We supply milling shops whose setters leave tool holders on benches, where the ground tapers get nicked and cutters lie loose.
We want a floor-standing storage rack for milling tool holders, to stand beside a machining centre or presetter.

1. Quantity: 500 racks a year.
2. Places: 72, the contents of three 24-tool magazines.
3. Every place takes any of these shanks, each with a 63 mm flange:
   - BT40 or NT40: 7:24 taper, 44.45 mm at the gauge line, 65.4 mm long, flange up to 2 mm above that line. A BT40 pull stud adds 35 mm and is 23 mm across.
   - HSK-A63: 1:10 taper, 32 mm long, 48 mm across at 6.3 mm from the flange.
4. A holder with its cutter weighs up to 8 kg, its mass centre up to 90 mm in front of the flange's seating face. Cutters are up to 80 mm across and reach 200 mm from that face. All places may be full.
5. Holders go in and out by hand from the front, with no catch and no force beyond their weight.
6. Size without holders: at most 1200 wide, 700 deep and 1900 mm high.
7. Empty mass: at most 80 kg, for two people to carry.
8. The site can fit M12 floor anchors. Anchored and empty, the frame takes a 250 N push at any height. Whatever protects the ends takes the same push at hip height, 900 mm.
9. Carts and people pass both ends, and must meet the rack before a cutter.
10. Tapers must not be scratched. Coolant and chips must drain away.
11. A damaged place is exchanged on site with hand tools.
12. Works cost: 400 euros or less.
13. Our shop cuts, folds, machines, welds and paints metal. Outside suppliers offer mouldings, castings, extrusions, pressings, rubber, wire goods and joinery.

## Design

## What a holder needs around it

A BT40 shank with its stud reaches 2 + 65.4 + 35 = 102 mm behind the seating face. With a collar 25 mm deep around the flange, it must travel 127 mm to come free.

Nine holders of 8 kg make 72 kg. I rate a row of nine at 80 kg (785 N, or 87 N a place), with the mass centre 100 mm beyond the seat.

## Leaning the holders to fit 72

| Option | Result |
|---|---|
| Axes vertical | 200 tool + 127 lift + 102 shank above = 429 mm a tier. At most five tiers fit, so they must be two rows deep, with the rear row reached over cutters. Loses. |
| Axes horizontal | Weight no longer seats the holder, so it needs a catch. Loses. |
| Axes leaning 45° forward | Weight seats the holder and it leaves toward the user. Chosen. |
| 9 tiers of 8 | One more 210 mm tier makes 2050 mm. Too high. |
| 7 tiers of 10 | 1162 mm wide, but only 70 places. |
| 8 tiers of 9 | 1055 wide, 1840 high, 72 places. Chosen. |

Tiers are 210 mm apart, so neighbouring axes lie 210 × sin 45° = 148 mm apart. The rail above stays 83 mm from a holder's axis, and an 80 mm cutter needs 40. Along a rail the pitch is 107 mm, which leaves 27 mm between such cutters.

## One seat for two tapers

A seat that fits one taper cannot fit the other, so both holders rest on their flange. The recess is 64 mm at its floor. Below it a 49 mm bore takes the HSK shank with about 0.4 mm of play, so it cannot wedge. A cone then leads the BT40 stud into an 8 mm nose with a 29 mm exit. There the taper measures 44.45 − 54 × 7/24 = 28.7 mm, so recess and nose steady a long BT40 or NT40 tool at two places.

The low side of a plain recess would hold up to 5 mm of coolant. A slot 12 mm wide lets it out there, with its floor 0.5 mm below the seat and its own sides across the hollow collar. It is open at the top, so the mould needs no slide. The lower screw stands aside of it, and the socket fits the rail only with the slot down.

Separate sockets for each family would need two moulds and fix the mix of holders. Bare holes in steel would scratch the tapers. Polypropylene is soft against ground steel and stands oil and coolant. At 36,000 a year, a mould costing, say, 25,000 euros adds 0.70 euros a socket in the first year.

## Rails that bend little but want to twist

Each rail is a 2 mm tray, 979 × 130 × 62 mm. The load gives 785 × 0.979 / 8 = 96 N m, or 68 N m about each axis of the tilted section. Through a socket hole that makes about 22 MPa.

Twist matters more. The load hangs 92 mm ahead of the end bolts' midpoint, which is 36 N m an end, and an open channel twists easily. Four welded corners therefore join the flanges to the end tabs. I estimate 110 MPa near the bolts, still to be tested.

Welding the rails in would make a damaged one permanent. Instead, two plumb slots in each tab drop over started M8 bolts, and these fix the tilt before they are tight.

## Carrying a load that hangs forward

Square tube would hide the nuts. The uprights are lipped channels, 200 × 35 mm and open outward, so weld nuts can be reached. Each carries 3.14 kN acting 99 mm ahead of its middle: about 5 MPa direct and 10 MPa bending through the holes.

The full load acts 336 mm from the front, between sole ends at 4 and 606 mm. A brace closes the corner between upright and runner. Two rear ties and the rail ends resist sideways sway.

Sheet of 3 mm would add about 23 kg in rails and uprights alone, and take the rack past 80 kg. So 2 mm stays, and folds give the stiffness.

## Guarding the ends

A panel would keep hands out, but costs mass and hides the tools. I choose a 25 × 2 mm tube hoop at each end, its upright leg 27 mm from the front of the base. A 250 N push at 900 mm gives 250 × 856 × 911 / 1767 = 110 N m, or 143 MPa in the tube.

## Pieces and processes

At 500 racks, laser and press brake need no dedicated dies.

| Piece | Material and process | What it asks of the shape |
|---|---|---|
| Rails, runners | S235, 2 mm, laser, fold, weld corners | corner reliefs, one bend radius |
| Uprights, cross members, ties, braces, caps | S235, 2 mm, laser and fold | room for the punch, reliefs where flanges end |
| Soles, foot plates | S235, 4 mm, laser | holes wider than the thickness |
| Corner fittings, guard brackets | S235, 4 and 8 mm, laser and fold | rounded free corners |
| Guards | S235 tube, drawn round one bend | 60 mm radius, straight ends |
| Guard blocks | S235 flat bar, sawn, drilled, tapped | one M8 thread |
| Sockets | PP, injection moulded | 3 mm walls, draft, no undercuts |

All fabricated steel is powder-coated after welding. Bought parts are 56 M8 × 20 bolts with washers, 54 M8 weld nuts and 144 thread-forming screws, 4.8 × 16.

## Order of assembly

1. Weld nuts and soles to the runners, then the cross members between them.
2. Weld nuts, block, foot plate and cap to each upright, and two fittings to each guard. Coat.
3. Screw nine sockets to each rail from below.
4. Bolt on uprights, rear fittings, braces and ties.
5. From the bottom up, start four bolts a rail, bring the rail in 30 mm high, lower it and tighten.
6. Fit the guards. Anchor on site.

## Check against the brief

The model that follows does not have the mesh named under Ends. It must be in it before release.

- **Volume:** the processes suit 500 racks a year; whether our shop has the hours for them has to be worked out.
- **72 places, all three shanks:** met at nominal size, with 1 mm of play on the flange's diameter, 0.4 on the HSK shank and 0.3 at the nose; the moulder's tolerances must be checked against these.
- **8 kg at 90 mm, all full:** to be tested at the rail ends; elsewhere rails and uprights hold by calculation at 8.9 kg and 100 mm. Creep of the sockets under a standing load is still to be worked out.
- **Cutter room:** met, 27 mm between neighbours.
- **Removal by hand:** met for force: nothing latches, and 8 kg pulls back along the axis with 78 × sin 45° = 55 N. The 25 mm recess covers all or nearly all of the flange, so the holder is gripped by its body. A short one may offer the hand only its cutter; how much lower the collar must be for it has to be tried out.
- **Size:** met, 1055 × 617 × 1840 mm with bolt heads, within 1200 × 700 × 1900.
- **Mass:** met at 72 of 80 kg as modelled; the mesh for the ends, the coat and the weld beads are still to be weighed.
- **Push on the frame:** the anchor lugs hold by calculation; the post's foot and a sideways push must still be calculated, and the frame tested on one post alone. Shared, and at the rack's full 1.84 m, a front anchor sees 250 × 1.84 / 0.424 / 2 = 542 N, and its lug 113 MPa; if one side takes it all, the lug sees 226 MPa against a yield of 235, or 189 once that side's half of the rack's weight is counted, and the post's foot is loaded twice as hard too. Loose and empty, the rack tips backward at about 101 N at 1.5 m, so anchoring is compulsory.
- **Push on the guards:** met by calculation for tube and bracket, to be tested at the post's flange with a push on the mounted guard. Twist would bring an upper bracket of 5 mm to about 237 MPa against a yield of 235, and a push higher up would bend it. So it is 8 mm thick: 237 × (5/8)² = 93 MPa. That takes a 20 mm bolt, which then serves every joint, and the wider bend takes 4 mm of play over the post's cap.
- **Ends:** missed, since a hand can reach through the hoop. Its height is right: at 1700 mm, 200 mm tools in the top tier would rise about 115 mm above it, so hoop and posts go up to 1840 of the 1900 mm allowed, and the hoop ends 9 mm above those tools. It must still be closed by wire mesh, outside the brace, which is lighter than a panel and leaves the tools in sight. Which mesh keeps fingers off cutters some 55 mm behind it, takes the 250 N push and stays, with coat and weld beads, within 7.9 kg for both ends has to be worked out.
- **Tapers:** met; they touch only plastic.
- **Draining:** met at the recess, where the slot empties the low side onto the sloping rail. The nose is open, but a BT40 in place leaves only 0.3 mm of play there, so that needs a trial with coolant and chips.
- **Exchange:** met; two screws a socket, four bolts a rail. On the two lowest tiers a rear tie stands in the way of a long screwdriver, so there the rail comes out first.
- **Cost:** not costed, so the 400 euros aren't shown to be kept; pieces, labour and mesh must be priced before release. One socket for all shanks, one corner fitting for four places and no press dies serve it.

design.py (build123d, millimetres) builds the pieces and their assembly, and ends with product, the parts list, where each made piece names the folder of its shop programs. Its other words: bodies: what moves as one, the first standing still; joins: how the copies of a body hold; order: each copy with the way it comes from, and how far; carries: the load of its use; yearly: how many are made in a year; spec: the ratings, loads, sizes and flows of such a product.

FILE: design.py
"""Floor rack for 72 tool holders (BT40, NT40, HSK-A63): eight tilted rails of nine sockets."""
from math import cos, radians, sin, tan

from build123d import *


# Sheet steel; every inside bend radius is one thickness
SHEET, PLATE, BRACKET_T = 2, 4, 8
RELIEF_R, CORNER_R = 1, 2
NOTCH = 2 * SHEET + 1.2  # a relief reaches past the bend
SEAM = SHEET + 0.2  # a tray's walls stop short of each corner, and the weld lies sunk between their edges

# M8 bolts of class 8.8 at 20 N m, in coarse ISO 273 holes that take up welding and coat; DIN 929 weld nuts
BOLT_D, BOLT_L, BOLT_HOLE, HEAD_AF, HEAD_D, HEAD_H, HEAD_CHAMFER = 8, 20, 10, 13, 15.2, 5.3, 1.3
WASHER_D, WASHER_BORE, WASHER_T = 16, 8.4, 1.6
NUT_AF, NUT_H, PILOT_D, PILOT_H, NUT_HOLE = 14, 6.5, 10.4, 0.8, 10.6

# Frame; y = 0 is the front of the base
HEIGHT, DEPTH, SPAN = 1840, 610, 980
POST_W, POST_D, POST_LIP, POST_Y = 35, 200, 35, 435
POST_FRONT, POST_BACK = POST_Y - POST_D / 2, POST_Y + POST_D / 2
SIDE_X = (SPAN + POST_W) / 2
RUNNER_L, RUNNER_W, RUNNER_H = DEPTH - 2 * PLATE - NOTCH, 40, 40  # it ends short of the rear fitting's bend
RUNNER_D = RUNNER_H - PLATE  # the channel stands on its sole
CAP_W, CAP_H, CAP_Z = POST_W + SHEET, 12, HEIGHT - BRACKET_T - 4  # 4 of play clears the guard bracket's bend
POST_Z = RUNNER_H + PLATE
POST_H = CAP_Z - CAP_H - POST_Z
FOOT_L, FOOT_BOLTS = 260, (-118, 0, 118)
CROSS_L = 2 * SIDE_X - RUNNER_W
FRONT_TOP, FRONT_LEG, FRONT_SLOPE, FRONT_Y, FRONT_Z = 60, 41, 45, 100, 31
REAR_W, REAR_D, REAR_Y, REAR_Z = 32, 18, 553, 38
TIE_L, TIE_H, TIE_D, TIE_BOLTS = SPAN + 2 * POST_W, 110, 20, (-25, 25)
TIE_ZS = (165, CAP_Z - TIE_H / 2)

# Sole; the rack is anchored by its lugs, which point inward, one behind each cross member
SOLE_L, LUG_W, LUG_L, LUG_R = DEPTH - 2 * PLATE, 36, 40, 8
ANCHOR_HOLE, ANCHOR_YS = 14, (182, DEPTH - PLATE - LUG_W / 2)  # for the site's M12 floor anchors
ANCHORS = [(y - DEPTH / 2, (RUNNER_W + LUG_L) / 2) for y in ANCHOR_YS]

# Brace
BRACE_L, BRACE_W, BRACE_D, BRACE_ANGLE = 310, 32, 18, 45
BRACE_TAB, BRACE_BOLT, BRACE_INSET = 36, 18, 8
BRACE_RUN = BRACE_L * cos(radians(BRACE_ANGLE))
BRACE_Y, BRACE_Z = POST_FRONT - SHEET / 2 - BRACE_RUN, RUNNER_H + SHEET / 2 + BRACE_RUN

# Guard and its angle fittings; legs and holes are measured from the outside corner
TUBE_D, TUBE_WALL, GUARD_R, GUARD_Y, GUARD_DROP = 25, 2, 60, 27, 29
GUARD_RISE, GUARD_REACH = HEIGHT - GUARD_DROP - POST_Z, POST_FRONT - BRACKET_T - GUARD_Y
FITTING_W, FITTING_LEG, FITTING_BOLT = 38, 43, 22
BRACKET_TOP, BRACKET_LEG, BRACKET_BOLT = 38, 75, 58
VENT_D = 6  # vents the tube in welding and coating
BLOCK_L, BLOCK_W, BLOCK_T = 50, 25, 8  # tapped bar that backs the upright's flange at the guard

# Rails
TIERS, TIER_PITCH, TIER_Z, RAIL_Y, TILT = 8, 210, 168, 414, 45
RAIL_PLAY = 0.5  # at each end, for coat and folding; the bolts draw the webs in by what is left
RAIL_L, RAIL_W, RAIL_D = SPAN - 2 * RAIL_PLAY, 130, 62
RAIL_TAB, RAIL_BOLTS, RAIL_BOLT_DROP, SLOT_W = 36, (-30, 30), 20, 9
SOCKETS, SOCKET_PITCH = 9, 107
SOCKET_HOLE, SCREW_HOLE = 54.6, 5.5  # with room for the coat
SCREWS = ((26.9, -26.9), (0, 38))  # from a socket's axis; the lower one stands aside of the drain slot
SOCKET_XS = [(i - (SOCKETS - 1) / 2) * SOCKET_PITCH for i in range(SOCKETS)]
RAILS = [Location((0, RAIL_Y, TIER_Z + i * TIER_PITCH), (TILT, 0, 0)) for i in range(TIERS)]

# Socket; z = 0 is the rail's face
COLLAR_D, COLLAR_H, COLLAR_DRAFT, RIM_R = 88, 35, 1, 2
RECESS_D, RECESS_H, RECESS_DRAFT = 64, 25, 1.5  # takes the 63 flange of BT40, NT40 and HSK-A63
BORE_D, BORE_H, BORE_TAPER = 49, 33, 1 / 10  # HSK-A63 taper (ISO 12164) with 0.4 of play
LEAD_H = 15  # a cone 26 degrees off the axis leads the pull stud into the nose
EXIT_D, NOSE_H, TAPER = 29, 8, 7 / 24  # BT40 and NT40 taper (ISO 297) with 0.3 of play
WALL, STEP_R = 3, 1
SEAT_Z, ROOF_Z = COLLAR_H - RECESS_H, COLLAR_H - WALL
DRAIN_W, DRAIN_Z = 12, SEAT_Z - 0.5  # slot through the collar's low side, open at the top
LEAD_Z = SEAT_Z - BORE_H
NOSE_Z = LEAD_Z - LEAD_H
EXIT_Z = NOSE_Z - NOSE_H
FUNNEL = [((BORE_D - BORE_H * BORE_TAPER) / 2, LEAD_Z), ((EXIT_D + NOSE_H * TAPER) / 2, NOSE_Z), (EXIT_D / 2, EXIT_Z)]
BOSS_D, BOSS_BORE, BOSS_DRAFT = 9.6, 3.8, 0.5
SCREW_D, SCREW_L, PAN_D, PAN_H, PAN_R = 4.8, 16, 9.1, 4, 1.6  # thread-forming screws, from under the rail


def polar(length, angle):
    return Vector(length * cos(radians(angle)), length * sin(radians(angle)))


def rail_bolts(rail, x=0):
    return [(rail * Pos(x, y, -RAIL_BOLT_DROP)).position for y in RAIL_BOLTS]


def folded(points, t=SHEET):
    """Section of a folded sheet, from the corners of its middle line."""
    with BuildSketch() as section:
        with BuildLine():
            FilletPolyline(*points, radius=1.5 * t)
        trace(line_width=t)
    return section.sketch


def channel(width, depth):
    """Channel section by its outside sizes, legs down."""
    x = (width - SHEET) / 2
    return folded([(-x, -depth), (-x, -SHEET / 2), (x, -SHEET / 2), (x, -depth)])


def flange_corners(part):
    """The free corners of the flanges that hang from a face at z = 0."""
    return [e for e in part.edges() if round(e.length, 3) == SHEET and e.center().Z < -NOTCH - CORNER_R]


def tray(length, width, depth, tab):
    """Channel along x, its face at z = 0, with a tab folded down at each end and closed corners."""
    with BuildPart() as part:
        with BuildSketch(Plane.YZ):
            add(channel(width, depth))
        extrude(amount=length / 2 - NOTCH, both=True)
        with BuildSketch(Plane.XZ):
            add(channel(length, tab))
        extrude(amount=width / 2 - NOTCH, both=True)
        fillet(part.edges().filter_by(Axis.Z).sort_by_distance((0, 0, 0))[:4], RELIEF_R)
        hanging = (Align.CENTER, Align.CENTER, Align.MAX)
        with Locations((0, 0, -NOTCH)):
            with GridLocations(0, width - SHEET, 1, 2):
                Box(length - 2 * SEAM, SHEET, depth - NOTCH, align=hanging)
            with GridLocations(length - SHEET, 0, 2, 1):
                Box(SHEET, width - 2 * SEAM, tab - NOTCH, align=hanging)
        fillet(flange_corners(part), CORNER_R)
    return part.part


def angle_fitting(t, width, top, leg, bolt):
    """Angle with its outside corner on the x axis, one leg toward +y and the bolted one down."""
    with BuildPart() as part:
        with BuildSketch(Plane.YZ):
            add(folded([(top, -t / 2), (t / 2, -t / 2), (t / 2, -leg)], t))
        extrude(amount=width / 2, both=True)
        fillet(part.edges().filter_by(Axis.Z).group_by(Axis.Y)[-1], CORNER_R)
        fillet(part.edges().filter_by(Axis.Y).group_by(Axis.Z)[0], CORNER_R)
        with Locations(Location((0, 0, -bolt), (90, 0, 0))):
            Hole(BOLT_HOLE / 2)
    return part.part


# Weld nuts under a runner's top, from its rear end: brace, foot plate, rear corner fitting
RUNNER_NUTS = [y - PLATE - RUNNER_L
               for y in (BRACE_Y - BRACE_BOLT, *(POST_Y + y for y in FOOT_BOLTS), DEPTH - FITTING_BOLT)]
# Bolts in an upright's flanges, above the floor
FRONT_NUTS = [BRACE_Z + BRACE_BOLT, HEIGHT - BRACKET_BOLT]
BACK_NUTS = [z + dz for z in TIE_ZS for dz in TIE_BOLTS]


def make_runner():
    """Closed in front; the rear end, at x = 0, drains in coating and is then capped by a corner fitting."""
    with BuildPart() as runner:
        add(tray(2 * RUNNER_L, RUNNER_W, RUNNER_D, RUNNER_D))
        split(bisect_by=Plane.YZ, keep=Keep.BOTTOM)
        with Locations(*[(x, 0) for x in RUNNER_NUTS]):
            Hole(NUT_HOLE / 2)
        with Locations(Location((-RUNNER_L, 0, PLATE - FITTING_BOLT), (0, -90, 0))):
            Hole(NUT_HOLE / 2, SHEET)
    return runner.part


def make_sole():
    """Stitch-welded under a runner, which it closes to a box; it lies flat on the floor or on shims."""
    with BuildPart() as sole:
        with BuildSketch() as outline:
            Rectangle(SOLE_L, RUNNER_W)
            with Locations(*ANCHORS):
                Rectangle(LUG_W, LUG_L)
            fillet(outline.vertices().filter_by_position(Axis.Y, -RUNNER_W, RUNNER_W), CORNER_R)
            fillet(outline.vertices().group_by(Axis.Y)[-1], LUG_R)
        extrude(amount=PLATE / 2, both=True)
        with Locations(*ANCHORS):
            Hole(ANCHOR_HOLE / 2)
    return sole.part


def make_front_member():
    with BuildPart() as member:
        toe = Vector(FRONT_TOP / 2, 0) + polar(FRONT_LEG, -FRONT_SLOPE)
        with BuildSketch(Plane.YZ):
            add(folded([(-toe.X, toe.Y), (-FRONT_TOP / 2, 0), (FRONT_TOP / 2, 0), (toe.X, toe.Y)]))
        extrude(amount=CROSS_L / 2, both=True)
    return member.part


def make_rear_member():
    with BuildPart() as member:
        with BuildSketch(Plane.YZ):
            add(channel(REAR_W, REAR_D))
        extrude(amount=CROSS_L / 2, both=True)
    return member.part


def make_upright(side):
    """Lipped channel with its web at x = 0, open toward its own side of the rack."""
    web, lip, y = side * SHEET / 2, side * (POST_W - SHEET / 2), (POST_D - SHEET) / 2
    edge = POST_D / 2 - POST_LIP
    with BuildPart() as upright:
        with BuildSketch():
            add(folded([(lip, -edge), (lip, -y), (web, -y), (web, y), (lip, y), (lip, edge)]))
        extrude(amount=POST_H)
        with Locations(*[Location((0, p.Y - POST_Y, p.Z - POST_Z), (0, 90, 0)) for r in RAILS for p in rail_bolts(r)]):
            Hole(NUT_HOLE / 2, SHEET)
        for face, heights in ((-POST_D / 2, FRONT_NUTS), (POST_D / 2, BACK_NUTS)):
            with Locations(*[Location((side * POST_W / 2, face, z - POST_Z), (90, 0, 0)) for z in heights]):
                Hole(NUT_HOLE / 2, SHEET)
    return upright.part


def make_left_upright():
    return make_upright(-1)


def make_right_upright():
    return make_upright(1)


def make_top_cap():
    """Stands on the upright's end, flush with the web; welded at the lips and inside the web, clear of the rail."""
    return tray(POST_D, CAP_W, CAP_H, CAP_H)


def make_foot_plate():
    with BuildPart() as plate:
        with BuildSketch():
            RectangleRounded(FOOT_L, RUNNER_W, CORNER_R)
        extrude(amount=PLATE)
        with Locations(*[(x, 0) for x in FOOT_BOLTS]):
            Hole(BOLT_HOLE / 2)
    return plate.part


def make_rear_tie():
    with BuildPart() as tie:
        with BuildSketch(Plane.YZ):
            add(channel(TIE_H, TIE_D))
        extrude(amount=SPAN / 2 - NOTCH, both=True)
        with BuildSketch():  # flat ears lie on the uprights' rear flanges
            RectangleRounded(TIE_L, TIE_H - 2 * NOTCH, CORNER_R)
        extrude(amount=-SHEET)
        fillet(tie.edges().filter_by(Axis.Z).sort_by_distance((0, 0, 0))[:4], RELIEF_R)
        fillet(flange_corners(tie), CORNER_R)
        with Locations(*[(x, y) for x in (-SIDE_X, SIDE_X) for y in TIE_BOLTS]):
            Hole(BOLT_HOLE / 2)
    return tie.part


def make_brace():
    knee, end = Vector(BRACE_L / 2, -SHEET / 2), BRACE_L / 2 - BRACE_INSET
    bolt = knee + polar(BRACE_BOLT, BRACE_ANGLE)
    with BuildPart() as brace:
        with BuildSketch(Plane.YZ):
            add(channel(BRACE_W, BRACE_D))
        extrude(amount=end)
        chamfer(brace.edges().group_by(Axis.Z)[0].group_by(Axis.X)[-1], BRACE_D - NOTCH)
        with BuildSketch(Plane.XZ):
            add(folded([Vector(end, knee.Y), knee, knee + polar(BRACE_TAB, BRACE_ANGLE)]))
        extrude(amount=BRACE_W / 2, both=True)
        fillet(brace.faces().sort_by(Axis.Z)[-1].edges().sort_by(SortBy.LENGTH)[:2], CORNER_R)
        with BuildSketch():  # bend reliefs
            with Locations((end + RELIEF_R, -BRACE_W / 2), (end + RELIEF_R, BRACE_W / 2)):
                SlotOverall(2 * (NOTCH + RELIEF_R), 2 * RELIEF_R, rotation=90)
        extrude(amount=-SHEET, mode=Mode.SUBTRACT)
        with Locations(Location((bolt.X, 0, bolt.Y), (0, -BRACE_ANGLE, 0))):
            Hole(BOLT_HOLE / 2, SHEET)
        mirror(about=Plane.YZ)
    return brace.part


def make_rail():
    """Tray with welded corners. The slots in its end tabs stand plumb, and drop over four started bolts."""
    with BuildPart() as rail:
        add(tray(RAIL_L, RAIL_W, RAIL_D, RAIL_TAB))
        with BuildSketch(Plane.YZ):
            with Locations(*[Vector(y, -RAIL_BOLT_DROP) - polar(RAIL_TAB / 2, 90 - TILT) for y in RAIL_BOLTS]):
                SlotCenterToCenter(RAIL_TAB, SLOT_W, rotation=90 - TILT)
            Rectangle(RAIL_W, 2 * RAIL_TAB, mode=Mode.INTERSECT)
        extrude(amount=RAIL_L / 2, both=True, mode=Mode.SUBTRACT)
        mouths = rail.edges(Select.LAST).filter_by(Axis.X).group_by(Axis.Z)[0]
        fillet(mouths, CORNER_R)
        with Locations(*[(x, 0) for x in SOCKET_XS]):
            Hole(SOCKET_HOLE / 2)
            with Locations(*SCREWS):
                Hole(SCREW_HOLE / 2)
    return rail.part


def socket_section():
    """Half section: skirt, rim, flange recess, seat, middle bore, lead-in and taper nose, all of one wall."""
    lean, skirt_lean = tan(radians(RECESS_DRAFT)), tan(radians(COLLAR_DRAFT))
    skirt, recess, bore = COLLAR_D / 2, RECESS_D / 2, BORE_D / 2
    with BuildSketch() as section:
        Polygon((skirt, 0), (skirt - COLLAR_H * skirt_lean, COLLAR_H),
                (recess + RECESS_H * lean, COLLAR_H), (recess, SEAT_Z), (bore, SEAT_Z),
                *FUNNEL, *[(r + WALL, z) for r, z in reversed(FUNNEL)],
                (bore + WALL - WALL * BORE_TAPER / 2, SEAT_Z - WALL),
                (recess + WALL, SEAT_Z - WALL), (recess + WALL + RECESS_H * lean, ROOF_Z),
                (skirt - WALL - ROOF_Z * skirt_lean, ROOF_Z), (skirt - WALL, 0), align=None)
        fillet([v for v in section.vertices() if round(v.Y, 1) not in (COLLAR_H, 0, EXIT_Z)], STEP_R)
        fillet(section.vertices().group_by(Axis.Y)[-1], RIM_R)
    return section.sketch


def make_socket():
    with BuildPart() as socket:
        with BuildSketch(Plane.XZ):
            add(socket_section())
        revolve(axis=Axis.Z)
        lean = ROOF_Z * tan(radians(BOSS_DRAFT))
        with Locations(*[(x, y, ROOF_Z / 2) for x, y in SCREWS]):  # screw bosses in the hollow collar, cored to its roof
            Cone(BOSS_D / 2, BOSS_D / 2 + lean, ROOF_Z)
            Cone(BOSS_BORE / 2, BOSS_BORE / 2 - lean, ROOF_Z, mode=Mode.SUBTRACT)
        # The drain's floor and sides cross the hollow collar, then the slot is cut; both widen upward for draft
        for mode, wall, top, near, far in (
                (Mode.ADD, WALL, ROOF_Z + 1, RECESS_D / 2 + 0.5, COLLAR_D / 2 - 2),
                (Mode.SUBTRACT, 0, COLLAR_H + 1, RECESS_D / 2 - 2, COLLAR_D / 2 + 1)):
            foot, z = DRAIN_W / 2 + wall, DRAIN_Z - wall
            edge = foot + (top - z) * tan(radians(RECESS_DRAFT))
            with BuildSketch(Plane.XZ.offset(near)):
                Polygon((-foot, z), (foot, z), (edge, top), (-edge, top), align=None)
            extrude(amount=far - near, mode=mode)
    return socket.part


def make_guard():
    with BuildPart() as guard:
        with BuildLine(Plane.YZ):
            FilletPolyline((0, 0), (0, GUARD_RISE), (GUARD_REACH, GUARD_RISE), radius=GUARD_R)
        with BuildSketch():
            Circle(TUBE_D / 2)
            Circle(TUBE_D / 2 - TUBE_WALL, mode=Mode.SUBTRACT)
        sweep()
    return guard.part


def make_corner_fitting():
    with BuildPart() as fitting:
        add(angle_fitting(PLATE, FITTING_W, FITTING_LEG, FITTING_LEG, FITTING_BOLT))
        with Locations((0, GUARD_Y)):
            Hole(VENT_D / 2)
    return fitting.part


def make_guard_bracket():
    with BuildPart() as bracket:
        add(angle_fitting(BRACKET_T, POST_W, BRACKET_TOP, BRACKET_LEG, BRACKET_BOLT))
        with Locations(Location((0, 0, -GUARD_DROP), (90, 0, 0))):
            Hole(VENT_D / 2)
    return bracket.part


def make_guard_block():
    with BuildPart() as block:
        Box(BLOCK_W, BLOCK_T, BLOCK_L)
        with Locations(Rot(90, 0, 0)):
            Hole(BOLT_D / 2)  # tapped M8
    return block.part


def make_bolt():
    with BuildPart() as bolt:
        with BuildSketch():
            Circle(HEAD_D / 2)
        extrude(amount=HEAD_H)
        chamfer(bolt.edges().sort_by(Axis.Z)[-1], HEAD_CHAMFER)
        with BuildSketch():
            RegularPolygon(HEAD_AF / 2, 6, major_radius=False)
        extrude(amount=HEAD_H, mode=Mode.INTERSECT)
        with BuildSketch():
            Circle(BOLT_D / 2)
        extrude(amount=-BOLT_L)
    return bolt.part


def make_screw():
    with BuildPart() as screw:
        with BuildSketch():
            Circle(PAN_D / 2)
        extrude(amount=PAN_H)
        fillet(screw.edges().sort_by(Axis.Z)[-1], PAN_R)
        with BuildSketch():
            Circle(SCREW_D / 2)
        extrude(amount=-SCREW_L)
    return screw.part


def make_washer():
    with BuildPart() as washer:
        with BuildSketch():
            Circle(WASHER_D / 2)
        extrude(amount=WASHER_T)
        Hole(WASHER_BORE / 2)
    return washer.part


def make_weld_nut():
    with BuildPart() as nut:
        with BuildSketch():
            RegularPolygon(NUT_AF / 2, 6, major_radius=False)
        extrude(amount=NUT_H)
        with BuildSketch():
            Circle(PILOT_D / 2)
        extrude(amount=-PILOT_H)
        Hole(BOLT_D / 2)
    return nut.part


SIDES = ((1, -1, "Left upright-1"), (2, 1, "Right upright-1"))  # copy number, sign of x, upright
UP, DOWN, FRONT, BACK = (0, 0, 1), (0, 0, -1), (0, -1, 0), (0, 1, 0)

# Bolted joints: the copy held, the thickness under the washer, the copy that bears the nut, the joint face, the way out
NUTS = []
for n, side, post in SIDES:
    x, base = side * SIDE_X, f"Runner-{n}"
    NUTS += [
        *[(f"Foot plate-{n}", PLATE, base, (x, POST_Y + y, RUNNER_H), UP) for y in FOOT_BOLTS],
        (f"Brace-{n}", SHEET, base, (x, BRACE_Y - BRACE_BOLT, RUNNER_H), UP),
        (f"Brace-{n}", SHEET, post, (x, POST_FRONT, FRONT_NUTS[0]), FRONT),
        (f"Corner fitting-{n}", PLATE, base, (x, PLATE, POST_Z - FITTING_BOLT), FRONT),
        (f"Corner fitting-{n + 2}", PLATE, base, (x, DEPTH - FITTING_BOLT, RUNNER_H), UP),
        *[(f"Rear tie-{k}", SHEET, post, (x, POST_BACK, z + dz), BACK)
          for k, z in enumerate(TIE_ZS, 1) for dz in TIE_BOLTS],
        *[(f"Rail-{k}", RAIL_PLAY + SHEET, post, p, (-side, 0, 0))
          for k, r in enumerate(RAILS, 1) for p in rail_bolts(r, side * SPAN / 2)]]
FIXINGS = NUTS + [(f"Guard bracket-{n}", BRACKET_T, f"Guard block-{n}",
                   (side * SIDE_X, POST_FRONT, FRONT_NUTS[1]), FRONT) for n, side, _ in SIDES]

if __name__ == "__main__":
    runner, foot, cap, tie, brace = make_runner(), make_foot_plate(), make_top_cap(), make_rear_tie(), make_brace()
    sole, rail, socket, guard = make_sole(), make_rail(), make_socket(), make_guard()
    fitting, bracket, block = make_corner_fitting(), make_guard_bracket(), make_guard_block()
    bolt, washer, nut, screw = make_bolt(), make_washer(), make_weld_nut(), make_screw()
    xs, along_y = (-SIDE_X, SIDE_X), (0, 0, 90)
    slope = Rot(BRACE_ANGLE, 0, 90) * Pos(BRACE_L / 2, 0, SHEET / 2)
    under = [Location((x + dx, y, -SHEET), (180, 0, 0)) for x in SOCKET_XS for dx, y in SCREWS]
    seats = [(Plane(at, z_dir=way).location, t) for _, t, _, at, way in FIXINGS]
    assembly = Compound(children=[
        *[Location((x, PLATE + RUNNER_L, RUNNER_H), along_y) * runner for x in xs],  # Runner
        *[Location((x, DEPTH / 2, PLATE / 2), (0, flip, 90)) * sole for x, flip in zip(xs, (180, 0))],  # Sole
        Location((0, FRONT_Y, FRONT_Z)) * make_front_member(),  # Front member-1
        Location((0, REAR_Y, REAR_Z)) * make_rear_member(),  # Rear member-1
        *[Location((x, POST_Y, RUNNER_H), along_y) * foot for x in xs],  # Foot plate
        Location((-SPAN / 2, POST_Y, POST_Z)) * make_left_upright(),  # Left upright-1
        Location((SPAN / 2, POST_Y, POST_Z)) * make_right_upright(),  # Right upright-1
        *[Location((side * (SPAN + CAP_W) / 2, POST_Y, CAP_Z), along_y) * cap for side in (-1, 1)],  # Top cap
        *[Location((x, BRACE_Y, RUNNER_H + SHEET / 2)) * slope * brace for x in xs],  # Brace
        *[Location((0, POST_BACK + SHEET, z), (-90, 0, 0)) * tie for z in TIE_ZS],  # Rear tie
        *[place * rail for place in RAILS],  # Rail
        *[place * Pos(x, 0, 0) * socket for place in RAILS for x in SOCKET_XS],  # Socket
        *[place * hole * screw for place in RAILS for hole in under],  # Screw
        *[Location((x, GUARD_Y, POST_Z)) * guard for x in xs],  # Guard
        *[Location((x, POST_FRONT - BRACKET_T, HEIGHT)) * bracket for x in xs],  # Guard bracket
        *[Location((x, POST_FRONT + SHEET + BLOCK_T / 2, FRONT_NUTS[1])) * block for x in xs],  # Guard block
        *[Location((x, 0, POST_Z)) * fitting for x in xs],  # Corner fitting
        *[Location((x, DEPTH, POST_Z), (-90, 0, 0)) * fitting for x in xs],  # Corner fitting
        *[place * Rot(180, 0, 0) * Pos(0, 0, SHEET) * nut for place, _ in seats[:len(NUTS)]],  # Weld nut
        *[place * Pos(0, 0, t) * washer for place, t in seats],  # Washer
        *[place * Pos(0, 0, t + WASHER_T) * bolt for place, t in seats],  # Bolt
    ])


def put(copies, way, travel):
    return {"put": copies, "from": way, "travel": travel}


def weld_nuts(copy):
    """Steps that lay out a piece and projection-weld its nuts (in the uprights, with a cranked electrode)."""
    return [{"put": [copy]}] + [put([f"Weld nut-{k}"], [-c for c in way], 20)
                                for k, (_, _, host, _, way) in enumerate(NUTS, 1) if host == copy]


def bolt_up(*copies):
    """Steps that fit the washers and bolts of these copies."""
    return [put([f"{name}-{k}"], way, 25)
            for k, (held, _, _, _, way) in enumerate(FIXINGS, 1) if held in copies for name in ("Washer", "Bolt")]


def of_tier(tier, name="Socket", count=SOCKETS):
    return [f"{name}-{(tier - 1) * count + i + 1}" for i in range(count)]


# Base, posts and guards are MIG-welded in jigs; all steel is powder-coated before sockets and bolts go in.
# The 30 long corner seams of rails and runners carry load; like all beads they are not drawn
# A rail's four bolts are started first, and tightened from below with a ratchet ring spanner once it hangs on them.
tiers, socket_axis = range(1, TIERS + 1), Plane(RAILS[0]).z_dir
joins = [[f"Weld nut-{k}", host, "weld"] for k, (_, _, host, _, _) in enumerate(NUTS, 1)]
left, right = ([*weld_nuts(f"Runner-{n}"), put([f"Sole-{n}"], DOWN, 30)] for n, _, _ in SIDES)
order = [*left, put(["Front member-1", "Rear member-1"], (1, 0, 0), 50),
         {"group": "right runner", "steps": right}, put(["@right runner"], (1, 0, 0), 50)]
for n, side, post in SIDES:
    joins += [[a, b, "weld"] for a, b in (
        ("Front member-1", f"Runner-{n}"), ("Rear member-1", f"Runner-{n}"), (post, f"Foot plate-{n}"),
        (f"Sole-{n}", f"Runner-{n}"), (f"Guard block-{n}", post), (f"Top cap-{n}", post),
        (f"Guard-{n}", f"Corner fitting-{n}"), (f"Guard-{n}", f"Guard bracket-{n}"))]
    order += [{"group": f"post {n}", "steps": [
                  *weld_nuts(post), put([f"Guard block-{n}"], UP, 80),
                  put([f"Foot plate-{n}"], DOWN, 30), put([f"Top cap-{n}"], UP, 30)]},
              put([f"@post {n}"], UP, 50), *bolt_up(f"Foot plate-{n}"),
              put([f"Corner fitting-{n + 2}"], BACK, 60), *bolt_up(f"Corner fitting-{n + 2}"),
              put([f"Brace-{n}"], (side, 0, 0), 60), *bolt_up(f"Brace-{n}")]
order += [put(["Rear tie-1", "Rear tie-2"], BACK, 120), *bolt_up("Rear tie-1", "Rear tie-2")]
for k in tiers:
    order += [{"group": f"tier {k}", "steps": [
                  {"put": [f"Rail-{k}"]}, put(of_tier(k), socket_axis, 60),
                  put(of_tier(k, "Screw", SOCKETS * len(SCREWS)), -socket_axis, 80)]},
              *bolt_up(f"Rail-{k}"), {"put": [f"@tier {k}"], "path": [[0, 0, 30], [0, -DEPTH, 0]]}]
for n, _, _ in SIDES:
    order += [{"group": f"guard {n}", "steps": [
                  {"put": [f"Guard-{n}"]}, put([f"Corner fitting-{n}"], DOWN, 30),
                  put([f"Guard bracket-{n}"], BACK, 30)]},
              put([f"@guard {n}"], FRONT, DEPTH), *bolt_up(f"Corner fitting-{n}", f"Guard bracket-{n}")]

STEEL, PAINT = "mild steel S235", "#62d2a2 paint"
STEEL_PIECES = ("Runner", "Front member", "Rear member", "Foot plate", "Left upright", "Right upright", "Top cap",
                "Brace", "Rear tie", "Rail", "Sole", "Guard", "Guard bracket", "Guard block", "Corner fitting")
RAIL_LOAD, OVERHANG = 785, 100  # 80 kg a rail, 640 kg in all; a long tool's centre beyond the seat
PUSH, PUSH_Z = 250, 900  # someone leans on a guard from the side
seat = Plane(RAILS[0] * Pos(SOCKET_XS[0], 0, SEAT_Z))  # a BT40 gauge line lies 2 under its flange

product = {
    "name": "Tool holder storage rack, 72 places",
    "yearly": 500,
    "pieces": {
        **{name: {"folder": name.lower().replace(" ", "_"), "material": STEEL, "finish": PAINT}
           for name in STEEL_PIECES},
        "Socket": {"folder": "socket", "material": "PP", "finish": "#0a9a52 plastic"},
        "Bolt": {"bought": f"ISO4017 M{BOLT_D}x{BOLT_L}", "finish": "zinc steel"},
        "Screw": {"bought": f"TAPPING {SCREW_D}x{SCREW_L}", "finish": "zinc steel"},
        "Washer": {"bought": f"ISO7089 M{BOLT_D}", "finish": "zinc steel"},
        # the nuts' three projections melt flat in welding and are not drawn
        "Weld nut": {"bought": "hexagon weld nut DIN 929 M8", "material": "mild steel", "finish": PAINT, "grams": 6,
                     "threads": [{"male": False, "d": BOLT_D, "pitch": 1.25,
                                  "from": [0, 0, -PILOT_H], "to": [0, 0, NUT_H]}]}},
    "bodies": {"rack": []},
    "joins": joins,
    "order": order,
    "carries": [{"on": of_tier(k), "newtons": RAIL_LOAD} for k in reversed(tiers)],
    "spec": {"size": [2 * SIDE_X + RUNNER_W, DEPTH + WASHER_T + HEAD_H, HEIGHT], "grams": 72000,
             "loads": [{"on": "Socket-1", "newtons": RAIL_LOAD / SOCKETS, "way": DOWN,
                        "at": seat.offset(OVERHANG).origin},
                       {"on": "Guard-1", "newtons": PUSH, "way": [1, 0, 0], "at": [-SIDE_X, GUARD_Y, PUSH_Z]}],
             "mates": [["Socket-1", "BT40 spindle", seat.offset(-2).origin, seat.z_dir],
                       ["Socket-1", "HSK-A63 spindle", seat.origin, seat.z_dir]]},
}
